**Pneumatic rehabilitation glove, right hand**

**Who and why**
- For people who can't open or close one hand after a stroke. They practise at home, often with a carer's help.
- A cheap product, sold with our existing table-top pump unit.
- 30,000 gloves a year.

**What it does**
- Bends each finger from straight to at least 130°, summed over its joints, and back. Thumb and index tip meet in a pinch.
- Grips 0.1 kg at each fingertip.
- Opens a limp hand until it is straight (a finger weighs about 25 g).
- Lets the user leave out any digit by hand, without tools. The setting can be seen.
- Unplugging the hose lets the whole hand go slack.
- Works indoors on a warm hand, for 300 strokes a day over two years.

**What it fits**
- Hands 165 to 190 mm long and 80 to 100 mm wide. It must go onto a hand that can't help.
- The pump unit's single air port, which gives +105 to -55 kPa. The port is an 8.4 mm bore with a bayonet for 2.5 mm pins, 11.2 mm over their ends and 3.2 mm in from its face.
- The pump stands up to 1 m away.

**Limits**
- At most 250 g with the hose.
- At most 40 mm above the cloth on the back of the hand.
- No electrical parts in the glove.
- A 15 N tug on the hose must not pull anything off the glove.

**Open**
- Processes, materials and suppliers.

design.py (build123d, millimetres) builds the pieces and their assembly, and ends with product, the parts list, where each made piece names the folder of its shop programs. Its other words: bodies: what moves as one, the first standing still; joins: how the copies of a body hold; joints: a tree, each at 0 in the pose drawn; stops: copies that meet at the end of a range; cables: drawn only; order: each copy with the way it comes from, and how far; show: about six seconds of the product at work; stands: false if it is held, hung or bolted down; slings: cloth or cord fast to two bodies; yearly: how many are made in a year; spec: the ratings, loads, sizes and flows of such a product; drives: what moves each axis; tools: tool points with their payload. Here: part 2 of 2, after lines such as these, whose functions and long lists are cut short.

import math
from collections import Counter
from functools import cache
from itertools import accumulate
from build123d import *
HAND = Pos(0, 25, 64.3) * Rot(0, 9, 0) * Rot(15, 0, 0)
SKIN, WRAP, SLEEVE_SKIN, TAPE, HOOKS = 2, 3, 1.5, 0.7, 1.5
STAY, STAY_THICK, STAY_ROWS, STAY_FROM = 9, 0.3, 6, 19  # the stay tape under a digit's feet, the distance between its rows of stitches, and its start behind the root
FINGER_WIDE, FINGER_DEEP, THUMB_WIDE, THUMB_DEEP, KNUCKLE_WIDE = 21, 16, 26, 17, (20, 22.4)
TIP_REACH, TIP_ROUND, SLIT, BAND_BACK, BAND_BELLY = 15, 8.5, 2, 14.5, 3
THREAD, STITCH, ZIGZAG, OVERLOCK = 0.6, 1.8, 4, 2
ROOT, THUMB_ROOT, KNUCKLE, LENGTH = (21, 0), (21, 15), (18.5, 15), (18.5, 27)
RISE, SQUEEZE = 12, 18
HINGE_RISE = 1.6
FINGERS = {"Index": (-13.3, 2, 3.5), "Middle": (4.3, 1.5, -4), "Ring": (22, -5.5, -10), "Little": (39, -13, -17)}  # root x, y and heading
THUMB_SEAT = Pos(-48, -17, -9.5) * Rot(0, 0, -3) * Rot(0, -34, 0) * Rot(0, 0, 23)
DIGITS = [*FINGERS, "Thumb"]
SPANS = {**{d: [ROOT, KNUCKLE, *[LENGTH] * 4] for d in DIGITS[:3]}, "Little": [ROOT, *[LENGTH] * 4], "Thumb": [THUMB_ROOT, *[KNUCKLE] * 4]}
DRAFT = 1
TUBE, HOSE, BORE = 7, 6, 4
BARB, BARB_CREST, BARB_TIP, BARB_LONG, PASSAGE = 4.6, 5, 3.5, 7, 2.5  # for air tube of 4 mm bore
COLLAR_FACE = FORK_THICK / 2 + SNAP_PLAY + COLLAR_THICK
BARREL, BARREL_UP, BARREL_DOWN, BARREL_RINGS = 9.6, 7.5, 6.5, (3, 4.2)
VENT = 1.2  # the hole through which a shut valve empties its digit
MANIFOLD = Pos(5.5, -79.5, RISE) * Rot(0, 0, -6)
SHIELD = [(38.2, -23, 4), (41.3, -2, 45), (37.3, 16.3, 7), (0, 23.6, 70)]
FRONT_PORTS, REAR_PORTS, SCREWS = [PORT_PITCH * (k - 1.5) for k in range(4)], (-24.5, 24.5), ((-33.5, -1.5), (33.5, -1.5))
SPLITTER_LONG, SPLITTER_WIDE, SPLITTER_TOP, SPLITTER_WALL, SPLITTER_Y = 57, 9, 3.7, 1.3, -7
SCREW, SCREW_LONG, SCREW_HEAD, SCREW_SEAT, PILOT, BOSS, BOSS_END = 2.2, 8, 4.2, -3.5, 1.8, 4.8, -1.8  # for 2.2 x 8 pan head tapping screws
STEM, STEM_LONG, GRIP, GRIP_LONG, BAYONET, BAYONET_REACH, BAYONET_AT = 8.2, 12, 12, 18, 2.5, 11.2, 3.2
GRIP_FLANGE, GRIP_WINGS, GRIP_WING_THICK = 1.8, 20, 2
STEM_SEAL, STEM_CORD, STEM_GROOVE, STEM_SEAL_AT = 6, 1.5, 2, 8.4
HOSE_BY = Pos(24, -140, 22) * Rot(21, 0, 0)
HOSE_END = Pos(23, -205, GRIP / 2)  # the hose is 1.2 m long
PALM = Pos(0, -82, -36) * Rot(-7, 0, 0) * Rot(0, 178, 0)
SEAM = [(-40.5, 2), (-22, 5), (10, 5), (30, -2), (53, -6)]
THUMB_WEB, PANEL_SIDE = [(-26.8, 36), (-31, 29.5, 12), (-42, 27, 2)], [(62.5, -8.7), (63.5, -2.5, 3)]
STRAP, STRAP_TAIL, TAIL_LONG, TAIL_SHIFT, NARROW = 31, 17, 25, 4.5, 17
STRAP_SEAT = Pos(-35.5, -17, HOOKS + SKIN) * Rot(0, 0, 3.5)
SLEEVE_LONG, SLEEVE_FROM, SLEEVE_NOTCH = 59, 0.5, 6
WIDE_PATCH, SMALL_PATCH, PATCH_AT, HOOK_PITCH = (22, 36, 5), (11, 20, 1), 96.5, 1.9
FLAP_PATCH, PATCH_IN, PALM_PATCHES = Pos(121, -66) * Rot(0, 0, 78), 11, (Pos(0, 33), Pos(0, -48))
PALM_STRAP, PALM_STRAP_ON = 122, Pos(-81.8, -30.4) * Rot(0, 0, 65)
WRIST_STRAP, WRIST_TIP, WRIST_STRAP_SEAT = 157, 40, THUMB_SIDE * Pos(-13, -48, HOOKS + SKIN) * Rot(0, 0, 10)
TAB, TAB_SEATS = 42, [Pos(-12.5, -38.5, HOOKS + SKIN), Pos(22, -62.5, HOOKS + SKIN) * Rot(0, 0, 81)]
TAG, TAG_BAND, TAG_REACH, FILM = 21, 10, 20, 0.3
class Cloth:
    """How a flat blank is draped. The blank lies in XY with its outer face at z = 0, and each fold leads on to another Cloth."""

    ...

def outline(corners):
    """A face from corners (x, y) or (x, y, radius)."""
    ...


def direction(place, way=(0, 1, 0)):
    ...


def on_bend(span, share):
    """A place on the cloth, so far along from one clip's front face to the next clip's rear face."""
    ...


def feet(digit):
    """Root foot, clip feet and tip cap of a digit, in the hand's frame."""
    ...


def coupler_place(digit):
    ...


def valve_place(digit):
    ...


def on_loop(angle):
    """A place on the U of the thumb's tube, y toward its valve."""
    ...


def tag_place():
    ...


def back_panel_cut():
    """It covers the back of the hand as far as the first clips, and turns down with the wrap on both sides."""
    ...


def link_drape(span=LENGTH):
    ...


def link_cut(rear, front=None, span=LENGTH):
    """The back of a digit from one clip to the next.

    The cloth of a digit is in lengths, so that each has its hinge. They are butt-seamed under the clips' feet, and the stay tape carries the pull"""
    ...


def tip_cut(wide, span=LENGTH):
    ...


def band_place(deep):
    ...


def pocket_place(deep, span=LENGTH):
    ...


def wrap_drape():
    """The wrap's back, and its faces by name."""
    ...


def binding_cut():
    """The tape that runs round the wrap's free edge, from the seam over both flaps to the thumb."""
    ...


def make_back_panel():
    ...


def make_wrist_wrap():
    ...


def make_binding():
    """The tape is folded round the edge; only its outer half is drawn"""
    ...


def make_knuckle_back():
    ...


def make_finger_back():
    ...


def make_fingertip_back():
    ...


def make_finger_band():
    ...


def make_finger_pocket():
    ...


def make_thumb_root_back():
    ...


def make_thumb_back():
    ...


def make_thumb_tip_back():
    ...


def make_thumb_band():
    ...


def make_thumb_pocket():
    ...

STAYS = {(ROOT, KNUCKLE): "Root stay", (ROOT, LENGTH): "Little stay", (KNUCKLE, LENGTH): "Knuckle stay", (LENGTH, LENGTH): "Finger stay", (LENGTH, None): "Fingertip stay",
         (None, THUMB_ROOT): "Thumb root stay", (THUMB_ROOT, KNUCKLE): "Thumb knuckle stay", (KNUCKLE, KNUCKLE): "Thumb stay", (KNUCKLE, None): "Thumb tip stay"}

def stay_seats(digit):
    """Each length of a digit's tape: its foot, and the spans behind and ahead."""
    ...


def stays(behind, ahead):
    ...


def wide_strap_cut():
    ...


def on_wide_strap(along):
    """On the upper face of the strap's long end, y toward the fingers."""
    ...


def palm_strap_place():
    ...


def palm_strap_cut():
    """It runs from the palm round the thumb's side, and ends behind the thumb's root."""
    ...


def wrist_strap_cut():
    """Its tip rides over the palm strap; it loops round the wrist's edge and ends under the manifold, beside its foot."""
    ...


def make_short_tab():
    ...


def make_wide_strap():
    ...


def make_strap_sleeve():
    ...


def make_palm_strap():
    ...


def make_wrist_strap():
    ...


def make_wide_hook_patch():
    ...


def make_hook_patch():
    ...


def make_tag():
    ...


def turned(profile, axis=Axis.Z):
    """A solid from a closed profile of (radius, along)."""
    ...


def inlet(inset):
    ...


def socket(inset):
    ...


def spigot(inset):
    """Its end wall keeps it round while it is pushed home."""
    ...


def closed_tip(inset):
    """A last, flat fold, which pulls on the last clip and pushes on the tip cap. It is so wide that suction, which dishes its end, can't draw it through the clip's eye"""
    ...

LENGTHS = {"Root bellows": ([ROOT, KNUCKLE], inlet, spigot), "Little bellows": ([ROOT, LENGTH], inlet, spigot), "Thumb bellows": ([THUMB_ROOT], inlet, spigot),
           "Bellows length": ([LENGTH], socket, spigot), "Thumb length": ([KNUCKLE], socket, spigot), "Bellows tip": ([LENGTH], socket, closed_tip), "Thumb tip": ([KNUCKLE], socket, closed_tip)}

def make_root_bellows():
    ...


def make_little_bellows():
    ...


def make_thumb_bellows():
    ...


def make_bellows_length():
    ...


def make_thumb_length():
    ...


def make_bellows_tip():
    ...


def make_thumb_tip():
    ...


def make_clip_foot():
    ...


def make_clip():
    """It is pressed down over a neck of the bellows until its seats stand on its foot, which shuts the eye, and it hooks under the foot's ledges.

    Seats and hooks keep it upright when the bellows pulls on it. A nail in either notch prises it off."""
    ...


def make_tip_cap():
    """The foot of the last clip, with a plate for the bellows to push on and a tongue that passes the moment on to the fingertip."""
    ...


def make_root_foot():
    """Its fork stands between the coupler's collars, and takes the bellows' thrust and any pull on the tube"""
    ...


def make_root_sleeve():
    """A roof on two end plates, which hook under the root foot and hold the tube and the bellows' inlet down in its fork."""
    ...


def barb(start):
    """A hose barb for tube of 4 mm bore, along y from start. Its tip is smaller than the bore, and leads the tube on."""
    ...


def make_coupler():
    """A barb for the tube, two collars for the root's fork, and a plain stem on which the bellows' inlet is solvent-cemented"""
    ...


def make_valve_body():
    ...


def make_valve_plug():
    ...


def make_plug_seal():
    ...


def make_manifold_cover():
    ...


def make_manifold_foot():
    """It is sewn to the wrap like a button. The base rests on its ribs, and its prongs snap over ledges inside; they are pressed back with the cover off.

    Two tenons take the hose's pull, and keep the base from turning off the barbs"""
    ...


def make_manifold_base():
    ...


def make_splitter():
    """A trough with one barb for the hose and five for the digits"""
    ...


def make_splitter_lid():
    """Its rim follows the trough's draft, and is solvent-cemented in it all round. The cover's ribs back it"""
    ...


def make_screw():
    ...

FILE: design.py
# ---------------------------------------------------------------- tubes
def tube(diameter, *runs):
    """Soft tube through straight runs (place, from y, to y), joined by easy curves; a run of no length is a point on the way."""
    ends = [((place * Pos(0, a)).position, (place * Pos(0, b)).position, direction(place) * (1 if b >= a else -1)) for place, a, b in runs]
    with BuildPart() as piece:
        with BuildLine() as path:
            for a, b, _ in ends:
                if (a - b).length:
                    Line(a, b)
            for (_, a, out), (b, _, on) in zip(ends, ends[1:]):
                reach = (b - a).length / 3 / math.cos(math.radians(out.get_angle(on) / 4)) ** 2
                Bezier(a, a + out * reach, b - on * reach, b)
        with BuildSketch(Plane(ends[0][0], z_dir=ends[0][2])):
            Circle(diameter / 2)
            Circle(BORE / 2, mode=Mode.SUBTRACT)
        sweep(path=path.wire())
    return piece.part


def on_valve(digit, side):
    """The run of a tube on the valve's front (1) or rear (-1) barb."""
    return valve_place(digit), side * BARREL / 2, side * (BARREL / 2 + BARB_LONG)


def feed_tube(finger):
    port, wall = MANIFOLD * Pos(FRONT_PORTS[DIGITS.index(finger)], 0), SPLITTER_Y + SPLITTER_WIDE / 2
    return tube(TUBE, on_valve(finger, -1), (port, wall + BARB_LONG, wall))


def link_tube(digit):
    """From a valve to the collar of the coupler."""
    return tube(TUBE, on_valve(digit, 1), (coupler_place(digit), -COLLAR_FACE - BARB_LONG, -COLLAR_FACE))


def make_index_link():
    return link_tube("Index")


def make_middle_link():
    return link_tube("Middle")


def make_ring_link():
    return link_tube("Ring")


def make_little_link():
    return link_tube("Little")


def make_thumb_link():
    return link_tube("Thumb")


def make_index_tube():
    return feed_tube("Index")


def make_middle_tube():
    return feed_tube("Middle")


def make_ring_tube():
    return feed_tube("Ring")


def make_little_tube():
    return feed_tube("Little")


def make_thumb_loop():
    port = (MANIFOLD * Pos(REAR_PORTS[0], 0), SHIELD[0][1] - 1, SPLITTER_Y - SPLITTER_WIDE / 2)
    return tube(TUBE, on_valve("Thumb", -1), (on_loop(180), TAG_BAND, 0), (on_loop(90) * Rot(0, 0, 180), 0, 0), port)


def make_hose():
    return tube(HOSE, (HAND * MANIFOLD * Pos(REAR_PORTS[1], 0), SPLITTER_Y - SPLITTER_WIDE / 2, -24), (HOSE_BY, 1, -1), (HOSE_END, BARB_LONG + 2, 0))


def plug_bore():
    """It narrows from both ends to a point in the grip, a quarter of its length from the barb."""
    tip, middle = -GRIP_LONG - STEM_LONG, -GRIP_LONG / 4
    return turned([(0, tip), (BORE / 2, tip), (BORE / 2 - 0.25, middle - 1), (PASSAGE / 2 - 0.11, middle), (PASSAGE / 2, BARB_LONG), (0, BARB_LONG)], Axis.Y)


def make_hose_plug():
    """Along y: the barb on the plus side, then the grip and the stem with its bayonet pins and its seal.

    Two wings take the twist, and the flange behind them the pull."""
    groove, tip, waist = -GRIP_LONG - STEM_SEAL_AT, -GRIP_LONG - STEM_LONG, STEM / 2 - 0.3
    with BuildPart() as plug:
        with BuildSketch(), Locations((0, -GRIP_LONG / 2)):
            RectangleRounded(GRIP_WINGS, GRIP_LONG - 2 * GRIP_FLANGE + 1, 3.5)
        extrude(amount=GRIP_WING_THICK / 2, both=True, taper=2 * DRAFT)
        add(turned([(0, 0), (HOSE / 2, 0), (GRIP / 2, -0.2), (GRIP / 2, 0.2 - GRIP_FLANGE), (waist, -GRIP_FLANGE),
                    (waist, GRIP_FLANGE - GRIP_LONG), (GRIP / 2, GRIP_FLANGE - 0.2 - GRIP_LONG), (GRIP / 2, 0.2 - GRIP_LONG), (STEM / 2, -GRIP_LONG),
                    *((r, groove + s * STEM_GROOVE / 2) for r, s in ((STEM / 2, 1), (STEM_SEAL / 2, 1), (STEM_SEAL / 2, -1), (STEM / 2, -1))), (STEM / 2, tip + 1), (STEM / 2 - 0.6, tip), (0, tip)], Axis.Y))
        add(barb(0))
        with Locations((0, -GRIP_LONG - BAYONET_AT)):
            Cylinder(BAYONET / 2, BAYONET_REACH, rotation=(0, 90, 0))
        add(plug_bore(), mode=Mode.SUBTRACT)
    return plug.part


# ---------------------------------------------------------------- assembly
@cache
def patches():
    """Each small hook patch: the cloth that it is sewn to, how that lies, and the patch's place on the blank."""
    palm, wrist = ("Palm strap-1", palm_strap_place(), palm_strap_cut()[1]), ("Wrist strap-1", WRIST_STRAP_SEAT, wrist_strap_cut()[1])
    return [("Wide strap-1", STRAP_SEAT, wide_strap_cut()[1], Pos(TAIL_SHIFT, -PATCH_IN)),
            *((*palm, PALM_STRAP_ON * at) for at in PALM_PATCHES), *((*wrist, Pos(0, y)) for y in (-PATCH_IN, WRIST_TIP - WRIST_STRAP + PATCH_IN)),
            *((f"Short tab-{n}", seat, Cloth(SKIN), Location()) for n, seat in enumerate(TAB_SEATS, 1))]


def patch_places():
    return [place * cloth.spot(flat * Pos(0, 0, -cloth.thick)) * Rot(180, 0, 0) for _, place, cloth, flat in patches()]


if __name__ == "__main__":
    clip, clip_foot, cap, root, root_foot = make_clip(), make_clip_foot(), make_tip_cap(), make_root_sleeve(), make_root_foot()
    first_length, length, thumb_length, tip = make_root_bellows(), make_bellows_length(), make_thumb_length(), make_bellows_tip()
    knuckle_back, finger_back, fingertip, band, pocket, thumb_back = make_knuckle_back(), make_finger_back(), make_fingertip_back(), make_finger_band(), make_finger_pocket(), make_thumb_back()
    valve, plug, coupler, screw, patch = make_valve_body(), make_valve_plug(), make_coupler(), make_screw(), make_hook_patch()
    tab, wide_patch, thumb = make_short_tab(), make_wide_hook_patch(), feet("Thumb")
    assembly = Compound(children=[
        HAND * make_wrist_wrap(),  # Wrist wrap-1
        HAND * make_binding(),  # Binding-1
        HAND * make_back_panel(),  # Back panel-1
        *[HAND * feet(f)[1] * knuckle_back for f in FINGERS if KNUCKLE in SPANS[f]],  # Knuckle back
        *[HAND * foot * finger_back for f in FINGERS for foot in feet(f)[-5:-2]],  # Finger back
        *[HAND * feet(f)[-2] * fingertip for f in FINGERS],  # Fingertip back
        *[HAND * feet(f)[-3] * band_place(FINGER_DEEP) * band for f in FINGERS],  # Finger band
        *[HAND * feet(f)[-2] * pocket_place(FINGER_DEEP) * pocket for f in FINGERS],  # Finger pocket
        HAND * THUMB_SEAT * make_thumb_root_back(),  # Thumb root back-1
        *[HAND * foot * thumb_back for foot in thumb[-5:-2]],  # Thumb back
        HAND * thumb[-2] * make_thumb_tip_back(),  # Thumb tip back-1
        HAND * thumb[-3] * band_place(THUMB_DEEP) * make_thumb_band(),  # Thumb band-1
        HAND * thumb[-2] * pocket_place(THUMB_DEEP, KNUCKLE) * make_thumb_pocket(),  # Thumb pocket-1
        *[HAND * tape for tape in stays(ROOT, KNUCKLE)],  # Root stay
        *[HAND * tape for tape in stays(ROOT, LENGTH)],  # Little stay
        *[HAND * tape for tape in stays(KNUCKLE, LENGTH)],  # Knuckle stay
        *[HAND * tape for tape in stays(LENGTH, LENGTH)],  # Finger stay
        *[HAND * tape for tape in stays(LENGTH, None)],  # Fingertip stay
        *[HAND * tape for tape in stays(None, THUMB_ROOT)],  # Thumb root stay
        *[HAND * tape for tape in stays(THUMB_ROOT, KNUCKLE)],  # Thumb knuckle stay
        *[HAND * tape for tape in stays(KNUCKLE, KNUCKLE)],  # Thumb stay
        *[HAND * tape for tape in stays(KNUCKLE, None)],  # Thumb tip stay
        *[HAND * feet(d)[0] * root_foot for d in DIGITS],  # Root foot
        *[HAND * feet(d)[0] * root for d in DIGITS],  # Root sleeve
        *[HAND * foot * clip_foot for d in DIGITS for foot in feet(d)[1:-1]],  # Clip foot
        *[HAND * foot * clip for d in DIGITS for foot in feet(d)[1:]],  # Clip
        *[HAND * feet(d)[-1] * cap for d in DIGITS],  # Tip cap
        *[HAND * feet(f)[0] * first_length for f in FINGERS if KNUCKLE in SPANS[f]],  # Root bellows
        HAND * feet("Little")[0] * make_little_bellows(),  # Little bellows-1
        HAND * thumb[0] * make_thumb_bellows(),  # Thumb bellows-1
        *[HAND * foot * length for f in FINGERS for foot in feet(f)[2:-2]],  # Bellows length
        *[HAND * foot * thumb_length for foot in thumb[1:-2]],  # Thumb length
        *[HAND * feet(f)[-2] * tip for f in FINGERS],  # Bellows tip
        HAND * thumb[-2] * make_thumb_tip(),  # Thumb tip-1
        *[HAND * valve_place(d) * valve for d in DIGITS],  # Valve body
        *[HAND * valve_place(d) * plug for d in DIGITS],  # Valve plug
        *[HAND * coupler_place(d) * coupler for d in DIGITS],  # Coupler
        HAND * make_index_link(),  # Index link-1
        HAND * make_middle_link(),  # Middle link-1
        HAND * make_ring_link(),  # Ring link-1
        HAND * make_little_link(),  # Little link-1
        HAND * make_thumb_link(),  # Thumb link-1
        HAND * make_index_tube(),  # Index tube-1
        HAND * make_middle_tube(),  # Middle tube-1
        HAND * make_ring_tube(),  # Ring tube-1
        HAND * make_little_tube(),  # Little tube-1
        HAND * make_thumb_loop(),  # Thumb loop-1
        HAND * tag_place() * Pos(0, 0, -TUBE / 2) * make_tag(),  # Tag-1
        HAND * MANIFOLD * make_manifold_base(),  # Manifold base-1
        HAND * MANIFOLD * make_manifold_cover(),  # Manifold cover-1
        HAND * MANIFOLD * make_manifold_foot(),  # Manifold foot-1
        HAND * MANIFOLD * Pos(0, SPLITTER_Y) * make_splitter(),  # Splitter-1
        HAND * MANIFOLD * Pos(0, SPLITTER_Y, SPLITTER_TOP) * make_splitter_lid(),  # Splitter lid-1
        *[HAND * MANIFOLD * Pos(x, y, SCREW_SEAT) * Rot(180, 0, 0) * screw for x, y in SCREWS],  # Screw
        Location() * make_hose(),  # Hose-1
        HOSE_END * make_hose_plug(),  # Hose plug-1
        HOSE_END * Pos(0, -GRIP_LONG - STEM_SEAL_AT) * Rot(90, 0, 0) * make_plug_seal(),  # Plug seal-1
        HAND * STRAP_SEAT * make_wide_strap(),  # Wide strap-1
        HAND * on_wide_strap(SLEEVE_FROM + SLEEVE_LONG / 2) * Pos(0, 0, -SKIN - SLEEVE_SKIN) * Rot(0, 180, 0) * make_strap_sleeve(),  # Strap sleeve-1
        HAND * on_wide_strap(PATCH_AT) * wide_patch,  # Wide hook patch-1
        HAND * wrap_drape()["back"].spot(FLAP_PATCH * Pos(0, 0, -WRAP)) * Rot(180, 0, 0) * wide_patch,  # Wide hook patch-2
        HAND * palm_strap_place() * make_palm_strap(),  # Palm strap-1
        HAND * WRIST_STRAP_SEAT * make_wrist_strap(),  # Wrist strap-1
        *[HAND * seat * tab for seat in TAB_SEATS],  # Short tab
        *[HAND * place * patch for place in patch_places()],  # Hook patch
    ])

# ---------------------------------------------------------------- product
ORANGE, RED, GREY, BLACK = "#f47a0c fabric", "#d8500a fabric", "#303030 fabric", "black fabric"
made = lambda names, material, finish, **more: {n: {"folder": n.lower().replace(" ", "_"), "material": material, "finish": finish, **more} for n in names}
pieces = {
    **made(["Back panel", "Knuckle back", "Finger back", "Fingertip back", "Thumb back", "Thumb tip back", "Palm strap", "Wrist strap"], "fabric", ORANGE, inside=BLACK),
    **made(["Finger band", "Finger pocket", "Thumb band", "Thumb pocket", "Strap sleeve", "Short tab"], "fabric", ORANGE),
    **made(["Wrist wrap", "Thumb root back"], "fabric", BLACK),
    **made(["Wide strap"], "fabric", BLACK, inside=ORANGE),
    # The bellows' PVC is a plasticised blow-moulding compound of 80 Shore A, with a modulus of 12 MPa
    **made(LENGTHS, "PVC", "black plastic", flexible=True),
    # The clips' hooks are loaded at every stroke
    **made(["Clip"], "acetal (POM)", "black plastic"),
    **made(["Clip foot", "Tip cap", "Root sleeve", "Root foot", "Coupler", "Manifold base", "Manifold cover", "Manifold foot", "Splitter", "Splitter lid", "Hose plug"], "ABS", "black plastic"),
    **{n: {"bought": f"three-way plastic stopcock, T plug, two barbs for 4 mm bore and a plain {VENT} mm vent hole, 2 bar, turning torque 0.05 N m", "material": material, "finish": "white plastic", "grams": grams}
       for n, material, grams in (("Valve body", "PC", 0.7), ("Valve plug", "HDPE", 1.2))},
    **made(["Tag"], "PET", "#d8d4c0 plastic", flexible=True),
    **{n: {"bought": "soft polyurethane air tube 7 x 4", "material": "TPU", "finish": "black rubber", "tube": TUBE} for n in [*(f"{d} link" for d in DIGITS), *(f"{f} tube" for f in FINGERS), "Thumb loop"]},
    "Hose": {"bought": "soft polyurethane air tube 6 x 4", "material": "TPU", "finish": "black rubber", "tube": HOSE},
    "Binding": {"bought": "elastic binding tape", "material": "fabric", "finish": "#242424 fabric"},
    "Wide hook patch": {"bought": "nylon hook tape 22 x 36", "material": "fabric", "finish": BLACK},
    "Hook patch": {"bought": "nylon hook tape 11 x 20", "material": "fabric", "finish": BLACK},
    **{n: {"bought": f"woven polyester stay tape {STAY} x {STAY_THICK}, 200 N, hot-cut, one run to a digit", "material": "fabric", "finish": ORANGE} for n in STAYS.values()},
    "Plug seal": {"bought": f"ORING {STEM_SEAL}x{STEM_CORD}", "material": "rubber NBR"},
    "Screw": {"bought": f"TAPPING {SCREW}x{SCREW_LONG}"},
}
bodies, joins, joints, slings, drives, tools, order, threads = {"glove": ["Wrist wrap-1"]}, [], [], [], [], [], [], []
point = lambda place: [round(v, 3) for v in (HAND * place).position]
way = lambda place, local: [round(v, 5) for v in direction(HAND * place, local)]
put = lambda copy, place, local, travel: {"put": [copy], "from": way(place, local), "travel": travel}
on_top = lambda copies, seats, travel: [put(copy, seat, (0, 0, 1), travel) for copy, seat in zip(copies, seats)]
numbers = Counter()


def stitched(on, place, cloth, line, swing, colour, lift=0):
    """A thread along a line on a blank, from the first of the bodies to the last. It swings between two distances to the left of the line."""
    count = round(line.length / STITCH)
    flat, through = line.positions([k / count for k in range(count + 1)]), []
    for k, at in enumerate(flat):
        along = flat[min(k + 1, count)] - flat[max(k - 1, 0)]
        spot = place * cloth.spot(Location(at, math.degrees(math.atan2(along.Y, along.X))) * Location((0, swing[k % 2], lift)))
        through.append([on[k * len(on) // len(flat)], point(spot), way(spot, (1, 0, 0))])
    return {"d": THREAD, "finish": colour, "through": through}

def overlocked(on, place, cloth, blank, line):
    return stitched(on, place, cloth, line, (0, math.copysign(OVERLOCK, (line % 0.5).cross(blank.center() - line @ 0.5).Z)), RED)


def boxed(wide, long, _):
    return outline([(x * (wide / 2 - 1), y * (long / 2 - 1), 2) for x, y in ((1, 1), (-1, 1), (-1, -1), (1, -1))]).outer_wire()


def next_copy(piece):
    numbers[piece] += 1
    return f"{piece}-{numbers[piece]}"


def digit_copies(digit):
    """From root to tip: the sewn feet, what snaps onto them, the cloth under each span, the sleeves; and from the first hinge on, the bellows and the stay tape."""
    spans, kind = SPANS[digit], "Thumb" if digit == "Thumb" else "Finger"
    first = spans.count(ROOT)
    cloths = {THUMB_ROOT: "Thumb root back", KNUCKLE: "Knuckle back", spans[-1]: f"{kind} back"}
    backs = ["Back panel-1" if span == ROOT else next_copy(cloths[span]) for span in spans[:-1]] + [next_copy("Thumb tip back" if digit == "Thumb" else "Fingertip back")]
    shapes = [(spans[: first + 1], inlet, spigot), *(([span], socket, spigot) for span in spans[first + 1 : -1]), (spans[-1:], socket, closed_tip)]
    return ([next_copy(n) for n in ("Root foot", *["Clip foot"] * (len(spans) - 1), "Tip cap")], [next_copy(n) for n in ("Root sleeve", *["Clip"] * len(spans))],
            backs, [next_copy(f"{kind} {n}") for n in ("band", "pocket")],
            [next_copy(n) for shape in shapes for n in LENGTHS if LENGTHS[n] == shape], [next_copy(STAYS[pair]) for _, pair in stay_seats(digit)])


# Each folded length is the drive of the cloth hinge under it. Net of the folds' own spring, +105 kPa closes it with 107 N mm at rest and 81 in the fist,
# and -55 kPa opens it with 43 N mm in the straight hand. The wall bears 3 MPa at most, and at the end of the curl the folds would cave in only near -100 kPa.
# A drive is rated at its weakest, the end of the opening stroke; its peak is the closing moment at rest, with which it grips the payload. The quickest stroke takes a second.
# Suction straightens a limp finger (25 g, 0.01 N m) but not the whole payload at its tip; on a hand it works about the wearer's joints, on twice this lever.
# A finger's first span lies behind the knuckle, where the back of the hand keeps it flat.
PRESSURE, CLOSING, OPENING, SPEED = 0.105, 0.107, 0.043, 45
TO_PALM, TO_PINCH = 11, 1  # so far past their rest, the fingertips reach the palm's straps, and the tips of thumb and index meet
PINCHING = ("thumb", "index")
OPEN, GRASP, sewing, fitting = {}, {}, [], []
across = (-ZIGZAG / 2, ZIGZAG / 2)
for n, digit in enumerate(DIGITS, 1):
    soles, holders, backs, sleeves, lengths, tapes = digit_copies(digit)
    places, spans, name, wide = feet(digit), SPANS[digit], digit.lower(), THUMB_WIDE if digit == "Thumb" else FINGER_WIDE
    coupler, first = f"Coupler-{n}", spans.count(ROOT)
    links, rows = ["glove"] + [f"{name} {k + 1}" for k in range(len(lengths))], {-STAY_ROWS / 2: [], STAY_ROWS / 2: []}
    joins += [*([holder, sole, "snap"] for holder, sole in zip(holders, soles)), [lengths[0], coupler, "glue"], *([a, b, "weld"] for a, b in zip(lengths[1:], lengths)),
              *([tapes[0], under, "sew"] for under in ("Wrist wrap-1", *backs[:first], *soles[: first + 1]))]
    for j, (length, before, joint) in enumerate(zip(lengths, links, links[1:])):
        k = first + j
        span, back, behind = spans[k], backs[k], backs[k - 1] if k else "Wrist wrap-1"
        bodies[joint] = [holders[k + 1], soles[k + 1], length, back, tapes[j + 1]]
        joints.append({"name": joint, "type": "hinge", "on": before, "moves": joint, "at": point(places[k] * on_bend(span, 0.5) * Pos(0, 0, HINGE_RISE)),
                       "axis": way(places[k], (-1, 0, 0)), "range": [-span[1], SQUEEZE], "flexes": length})
        drives.append({"joint": joint, "by": [holders[k] if k else coupler, length], "rated": OPENING, "peak": CLOSING, "speed": SPEED})
        slings += [[back, before, joint], [tapes[j + 1], before, joint]]
        joins += [*([length, clip, "snap"] for clip in holders[max(k, 1) : k + 1 + (length == lengths[-1])]), [back, behind, "sew"], [back, tapes[j], "sew"], [back, tapes[j + 1], "sew"], [soles[k + 1], tapes[j + 1], "sew"]]
        OPEN[joint], GRASP[joint] = -span[1], TO_PINCH if name in PINCHING else TO_PALM
        # The edges are overlocked. Inside, a blind zigzag closes each seam, and two rows hold the tape all along.
        widths = KNUCKLE_WIDE if back.startswith("Knuckle") else (wide, wide)
        (blank, cloth), long = link_cut(*widths, span), link_drape(span)[1]
        threads.append(stitched([before], places[k], Cloth(SKIN), Edge.make_line((1 - widths[0] / 2, 0), (widths[0] / 2 - 1, 0)), across, ORANGE, -SKIN))
        for x, row in rows.items():
            row += stitched([before, joint], places[k], cloth, Edge.make_line((x, 0), (x, long)), (0, 0), ORANGE, -SKIN)["through"][:-1]
        if k:
            long += (TIP_REACH - TIP_ROUND) * (back == backs[-1])
            threads += [overlocked([before, joint], places[k], cloth, blank, Edge.make_line((side * widths[0] / 2, 0), (side * widths[1] / 2, long))) for side in (-1, 1)]
    threads += [{"d": THREAD, "finish": ORANGE, "through": row} for row in rows.values()]
    tip, cloth = tip_cut(wide, spans[-1])
    threads.append(overlocked(links[-1:], places[-2], cloth, tip, Wire([e for e in tip.edges() if e.center().Y > link_drape(spans[-1])[1]])))
    for k, sleeve in zip((-2, -1), sleeves):
        bodies[links[k]].append(sleeve)
        slings.append([sleeve, links[k - 1], links[k]])
        joins += [[sleeve, backs[k], "sew"], [sleeve, backs[k - 1], "sew"]]
    tools.append({"on": soles[-1], "at": point(places[-1] * Pos(0, 0, -SKIN)), "payload_kg": 0.1})
    # The tape and the feet are sewn on while the cloth is open and flat, and the sleeves after them.
    sewing += [{"group": f"{name} cloth", "steps": [
        {"put": [backs[first]]}, *on_top(backs[first + 1 :], places[first + 1 :], 10), *on_top(tapes[1:], places[first + 1 :], 10), *on_top(soles[first + 1 :], places[first + 1 :], 10),
        *(put(sleeve, places[k - 1] * on_bend(spans[k], 0.5), (0, 0, -1), 20) for k, sleeve in zip((-2, -1), sleeves))]},
        put(f"@{name} cloth", places[first], (0, 0.5, 1), 60), *on_top(tapes[:1], places, 10), *on_top(soles[: first + 1], places, 10)]
    # Each bellows is leak-tested and cemented onto its coupler, which the fork backs; then the clips and the root sleeve snap on over it.
    fitting += [{"group": f"{name} actuator", "steps": [{"put": [lengths[0]]}, *(put(length, seat, (0, 1, 0), 8) for length, seat in zip(lengths[1:], places[first + 1 :]))]},
                put(f"@{name} actuator", places[0], (0, 1, 0), 9), *on_top(holders, places, 22)]

joins += [["Back panel-1", "Wrist wrap-1", "sew"], ["Binding-1", "Wrist wrap-1", "sew"], ["Wide hook patch-1", "Wide strap-1", "sew"], ["Wide hook patch-2", "Wrist wrap-1", "sew"], ["Strap sleeve-1", "Wide strap-1", "sew"],
          *([f"Hook patch-{k}", cloth, "sew"] for k, (strap, *_) in enumerate(patches(), 1) for cloth in (strap, "Wrist wrap-1")), ["Manifold foot-1", "Wrist wrap-1", "sew"],
          ["Manifold base-1", "Manifold foot-1", "snap"], ["Splitter lid-1", "Splitter-1", "glue"], ["Hose-1", "Splitter-1", "press"], ["Hose-1", "Hose plug-1", "press"], ["Tag-1", "Thumb loop-1", "glue"]]
order += [{"put": ["Wrist wrap-1"]}, {"put": ["Binding-1"], "in_place": "wound"}, put("Wide hook patch-2", PALM, (1, 0, 0), 50), put("Back panel-1", Location(), (0, 1, 0), 20), *sewing,
          put("Manifold foot-1", MANIFOLD, (0, 0, 1), 10)]
order += [put(f"Hook patch-{k}", place, (0, 0, -1), 10) for k, place in enumerate(patch_places(), 1)]
order += [{"put": ["Palm strap-1"], "in_place": "wound"}, {"put": ["Wrist strap-1"], "in_place": "wound"},
          put("Short tab-1", Location(), (0, 0, 1), 30), put("Short tab-2", Location(), (0, 0, 1), 30)]

# The air harness is built on the bench, one barb at a time. It is laid on from above: the couplers drop into their forks, and the manifold snaps onto its foot.
# The thumb's branch drops into its own fork from the side, and the loop is pushed onto its two barbs from behind.
harness = [{"put": ["Splitter-1"]}, put("Splitter lid-1", MANIFOLD, (0, 0, 1), 10), put("Hose-1", MANIFOLD, (0, -1, 0), 12)]
for n, digit in enumerate(DIGITS, 1):
    place, valve_name, feed = valve_place(digit), f"{digit.lower()} valve", "Thumb loop-1" if digit == "Thumb" else f"{digit} tube-1"
    housing, turning, short = f"Valve body-{n}", f"Valve plug-{n}", f"{digit} link-1"
    bodies[valve_name] = [turning]
    joints.append({"name": valve_name, "type": "hinge", "on": "glove", "moves": valve_name, "at": point(place), "axis": way(place, (0, 0, -1)), "range": [0, 90], "holds_by": [turning, housing]})
    joins += [[short, housing, "press"], [short, f"Coupler-{n}", "press"], [feed, housing, "press"], [feed, "Splitter-1", "press"]]
    branch = [put(short, place, (0, 1, 0), 9), put(f"Coupler-{n}", coupler_place(digit), (0, 1, 0), 9)]
    if digit == "Thumb":
        order += [{"group": "thumb branch", "steps": [{"put": [housing, turning]}, *branch]}, put("@thumb branch", THUMB_SEAT, (0, 0, 1), 20)]
    else:
        harness += [put(feed, MANIFOLD, (0, 1, 0), 9), {**put(housing, place, (0, 1, 0), 9), "put": [housing, turning]}, *branch]
harness += [put("Manifold base-1", MANIFOLD, (0, 0, -1), 15), put("Manifold cover-1", MANIFOLD, (0, 0, 1), 15), {"put": ["Screw-1", "Screw-2"], "from": way(MANIFOLD, (0, 0, -1)), "travel": 15},
            {"group": "hose plug", "steps": [{"put": ["Hose plug-1"]}, {"put": ["Plug seal-1"], "from": [0, -1, 0], "travel": 10}]}, {"put": ["@hose plug"], "from": [0, -1, 0], "travel": 15}]
order += [{"group": "harness", "steps": harness}, put("@harness", MANIFOLD, (0, 0, 1), 25), put("Thumb loop-1", MANIFOLD, (0, -1, 0), 14), *fitting, {"put": ["Tag-1"], "in_place": "wound"},
          {"group": "wide strap", "steps": [{"put": ["Wide strap-1"]}, put("Strap sleeve-1", on_wide_strap(0), (0, -1, 0), 140), put("Wide hook patch-1", on_wide_strap(0), (0, 0, 1), 10)]},
          put("@wide strap", Location(), (0, 0, 1), 40)]

# All digits whose valves are open share one pressure, and move together until they meet something. A shut valve vents its digit, which returns to its rest
LEFT_OUT = ("middle", "ring", "little")
REST = dict.fromkeys(OPEN, 0)
two_digits = lambda pose: {joint: angle for joint, angle in pose.items() if joint.startswith(PINCHING)}
three_valves = lambda angle: {f"{digit} valve": angle for digit in LEFT_OUT}
vented = {joint: 0 for joint in OPEN if joint.startswith(LEFT_OUT)}


panel, panel_drape = back_panel_cut()
butt_seam = Edge.make_line((0, SLEEVE_NOTCH - SLEEVE_LONG / 2), (0, (SLEEVE_LONG - SLEEVE_NOTCH) / 2))
threads += [*(stitched(["glove"], Location(), panel_drape, Wire.make_polygon(SEAM, close=False), across, ORANGE, lift) for lift in (0, -WRAP)),
            stitched(["thumb 1"], feet("Thumb")[1], Cloth(SKIN), Edge.make_line((-THUMB_WIDE / 2, 0), (THUMB_WIDE / 2, 0)), across, ORANGE),
            *(stitched(["glove"], Location(), wrap_drape()["back"], binding_cut()[1], (1, 1 + ZIGZAG), GREY, lift) for lift in (TAPE, -WRAP)),
            stitched(["glove"], on_wide_strap(SLEEVE_FROM + SLEEVE_LONG / 2), Cloth(SKIN), butt_seam, across, RED, 3 * SLEEVE_SKIN - SKIN),
            *(overlocked(["glove"], Location(), panel_drape, panel, edge) for edge in panel.edges() if edge.length > 5 and (edge.center().X < THUMB_WEB[0][0] and edge.center().Y > 25 or edge.center().X > SEAM[-1][0] and edge.center().Y > SEAM[-1][1])),
            *(stitched(["glove"], place, cloth, flat * boxed(*SMALL_PATCH), (0, 0), RED) for _, place, cloth, flat in patches()),
            *(stitched(["glove"], on_wide_strap(PATCH_AT), Cloth(SKIN), boxed(*WIDE_PATCH), (0, 0), colour, lift) for colour, lift in ((RED, -SKIN), (GREY, HOOKS - 0.6)))]
product = {
    "name": "Pneumatic hand rehabilitation glove",
    "yearly": 30000,
    "stands": False,  # it is worn
    "pieces": pieces, "bodies": bodies, "joins": joins, "joints": joints, "slings": slings, "drives": drives, "tools": tools, "order": order, "cables": threads,
    "stops": [{"joint": f"{d.lower()} valve", "at": at, "between": [f"Valve plug-{n}", f"Valve body-{n}"]} for n, d in enumerate(DIGITS, 1) for at in (0, 90)],
    "show": [{"move": OPEN, "seconds": 0.7}, {"move": GRASP, "seconds": 1.2}, {"move": OPEN, "seconds": 1.1}, {"move": three_valves(90), "seconds": 0.4}, {"move": vented, "seconds": 0.7},
             {"move": two_digits(GRASP), "seconds": 1.1}, {"move": two_digits(OPEN), "seconds": 1}, {"move": REST, "seconds": 0.7}, {"move": three_valves(0), "seconds": 0.4}],
    "spec": {
        "grams": 185,
        "flows": [{"of": "air", "bar": 10 * PRESSURE, "in": list((HOSE_END * Pos(0, 1 - GRIP_LONG - STEM_LONG)).position), "out": point(feet(d)[-1] * Pos(0, 0, RISE)),
                   "open": {f"{d.lower()} valve": 0}, "shut": {f"{d.lower()} valve": 90}, "bore": 2} for d in DIGITS],
    },
}
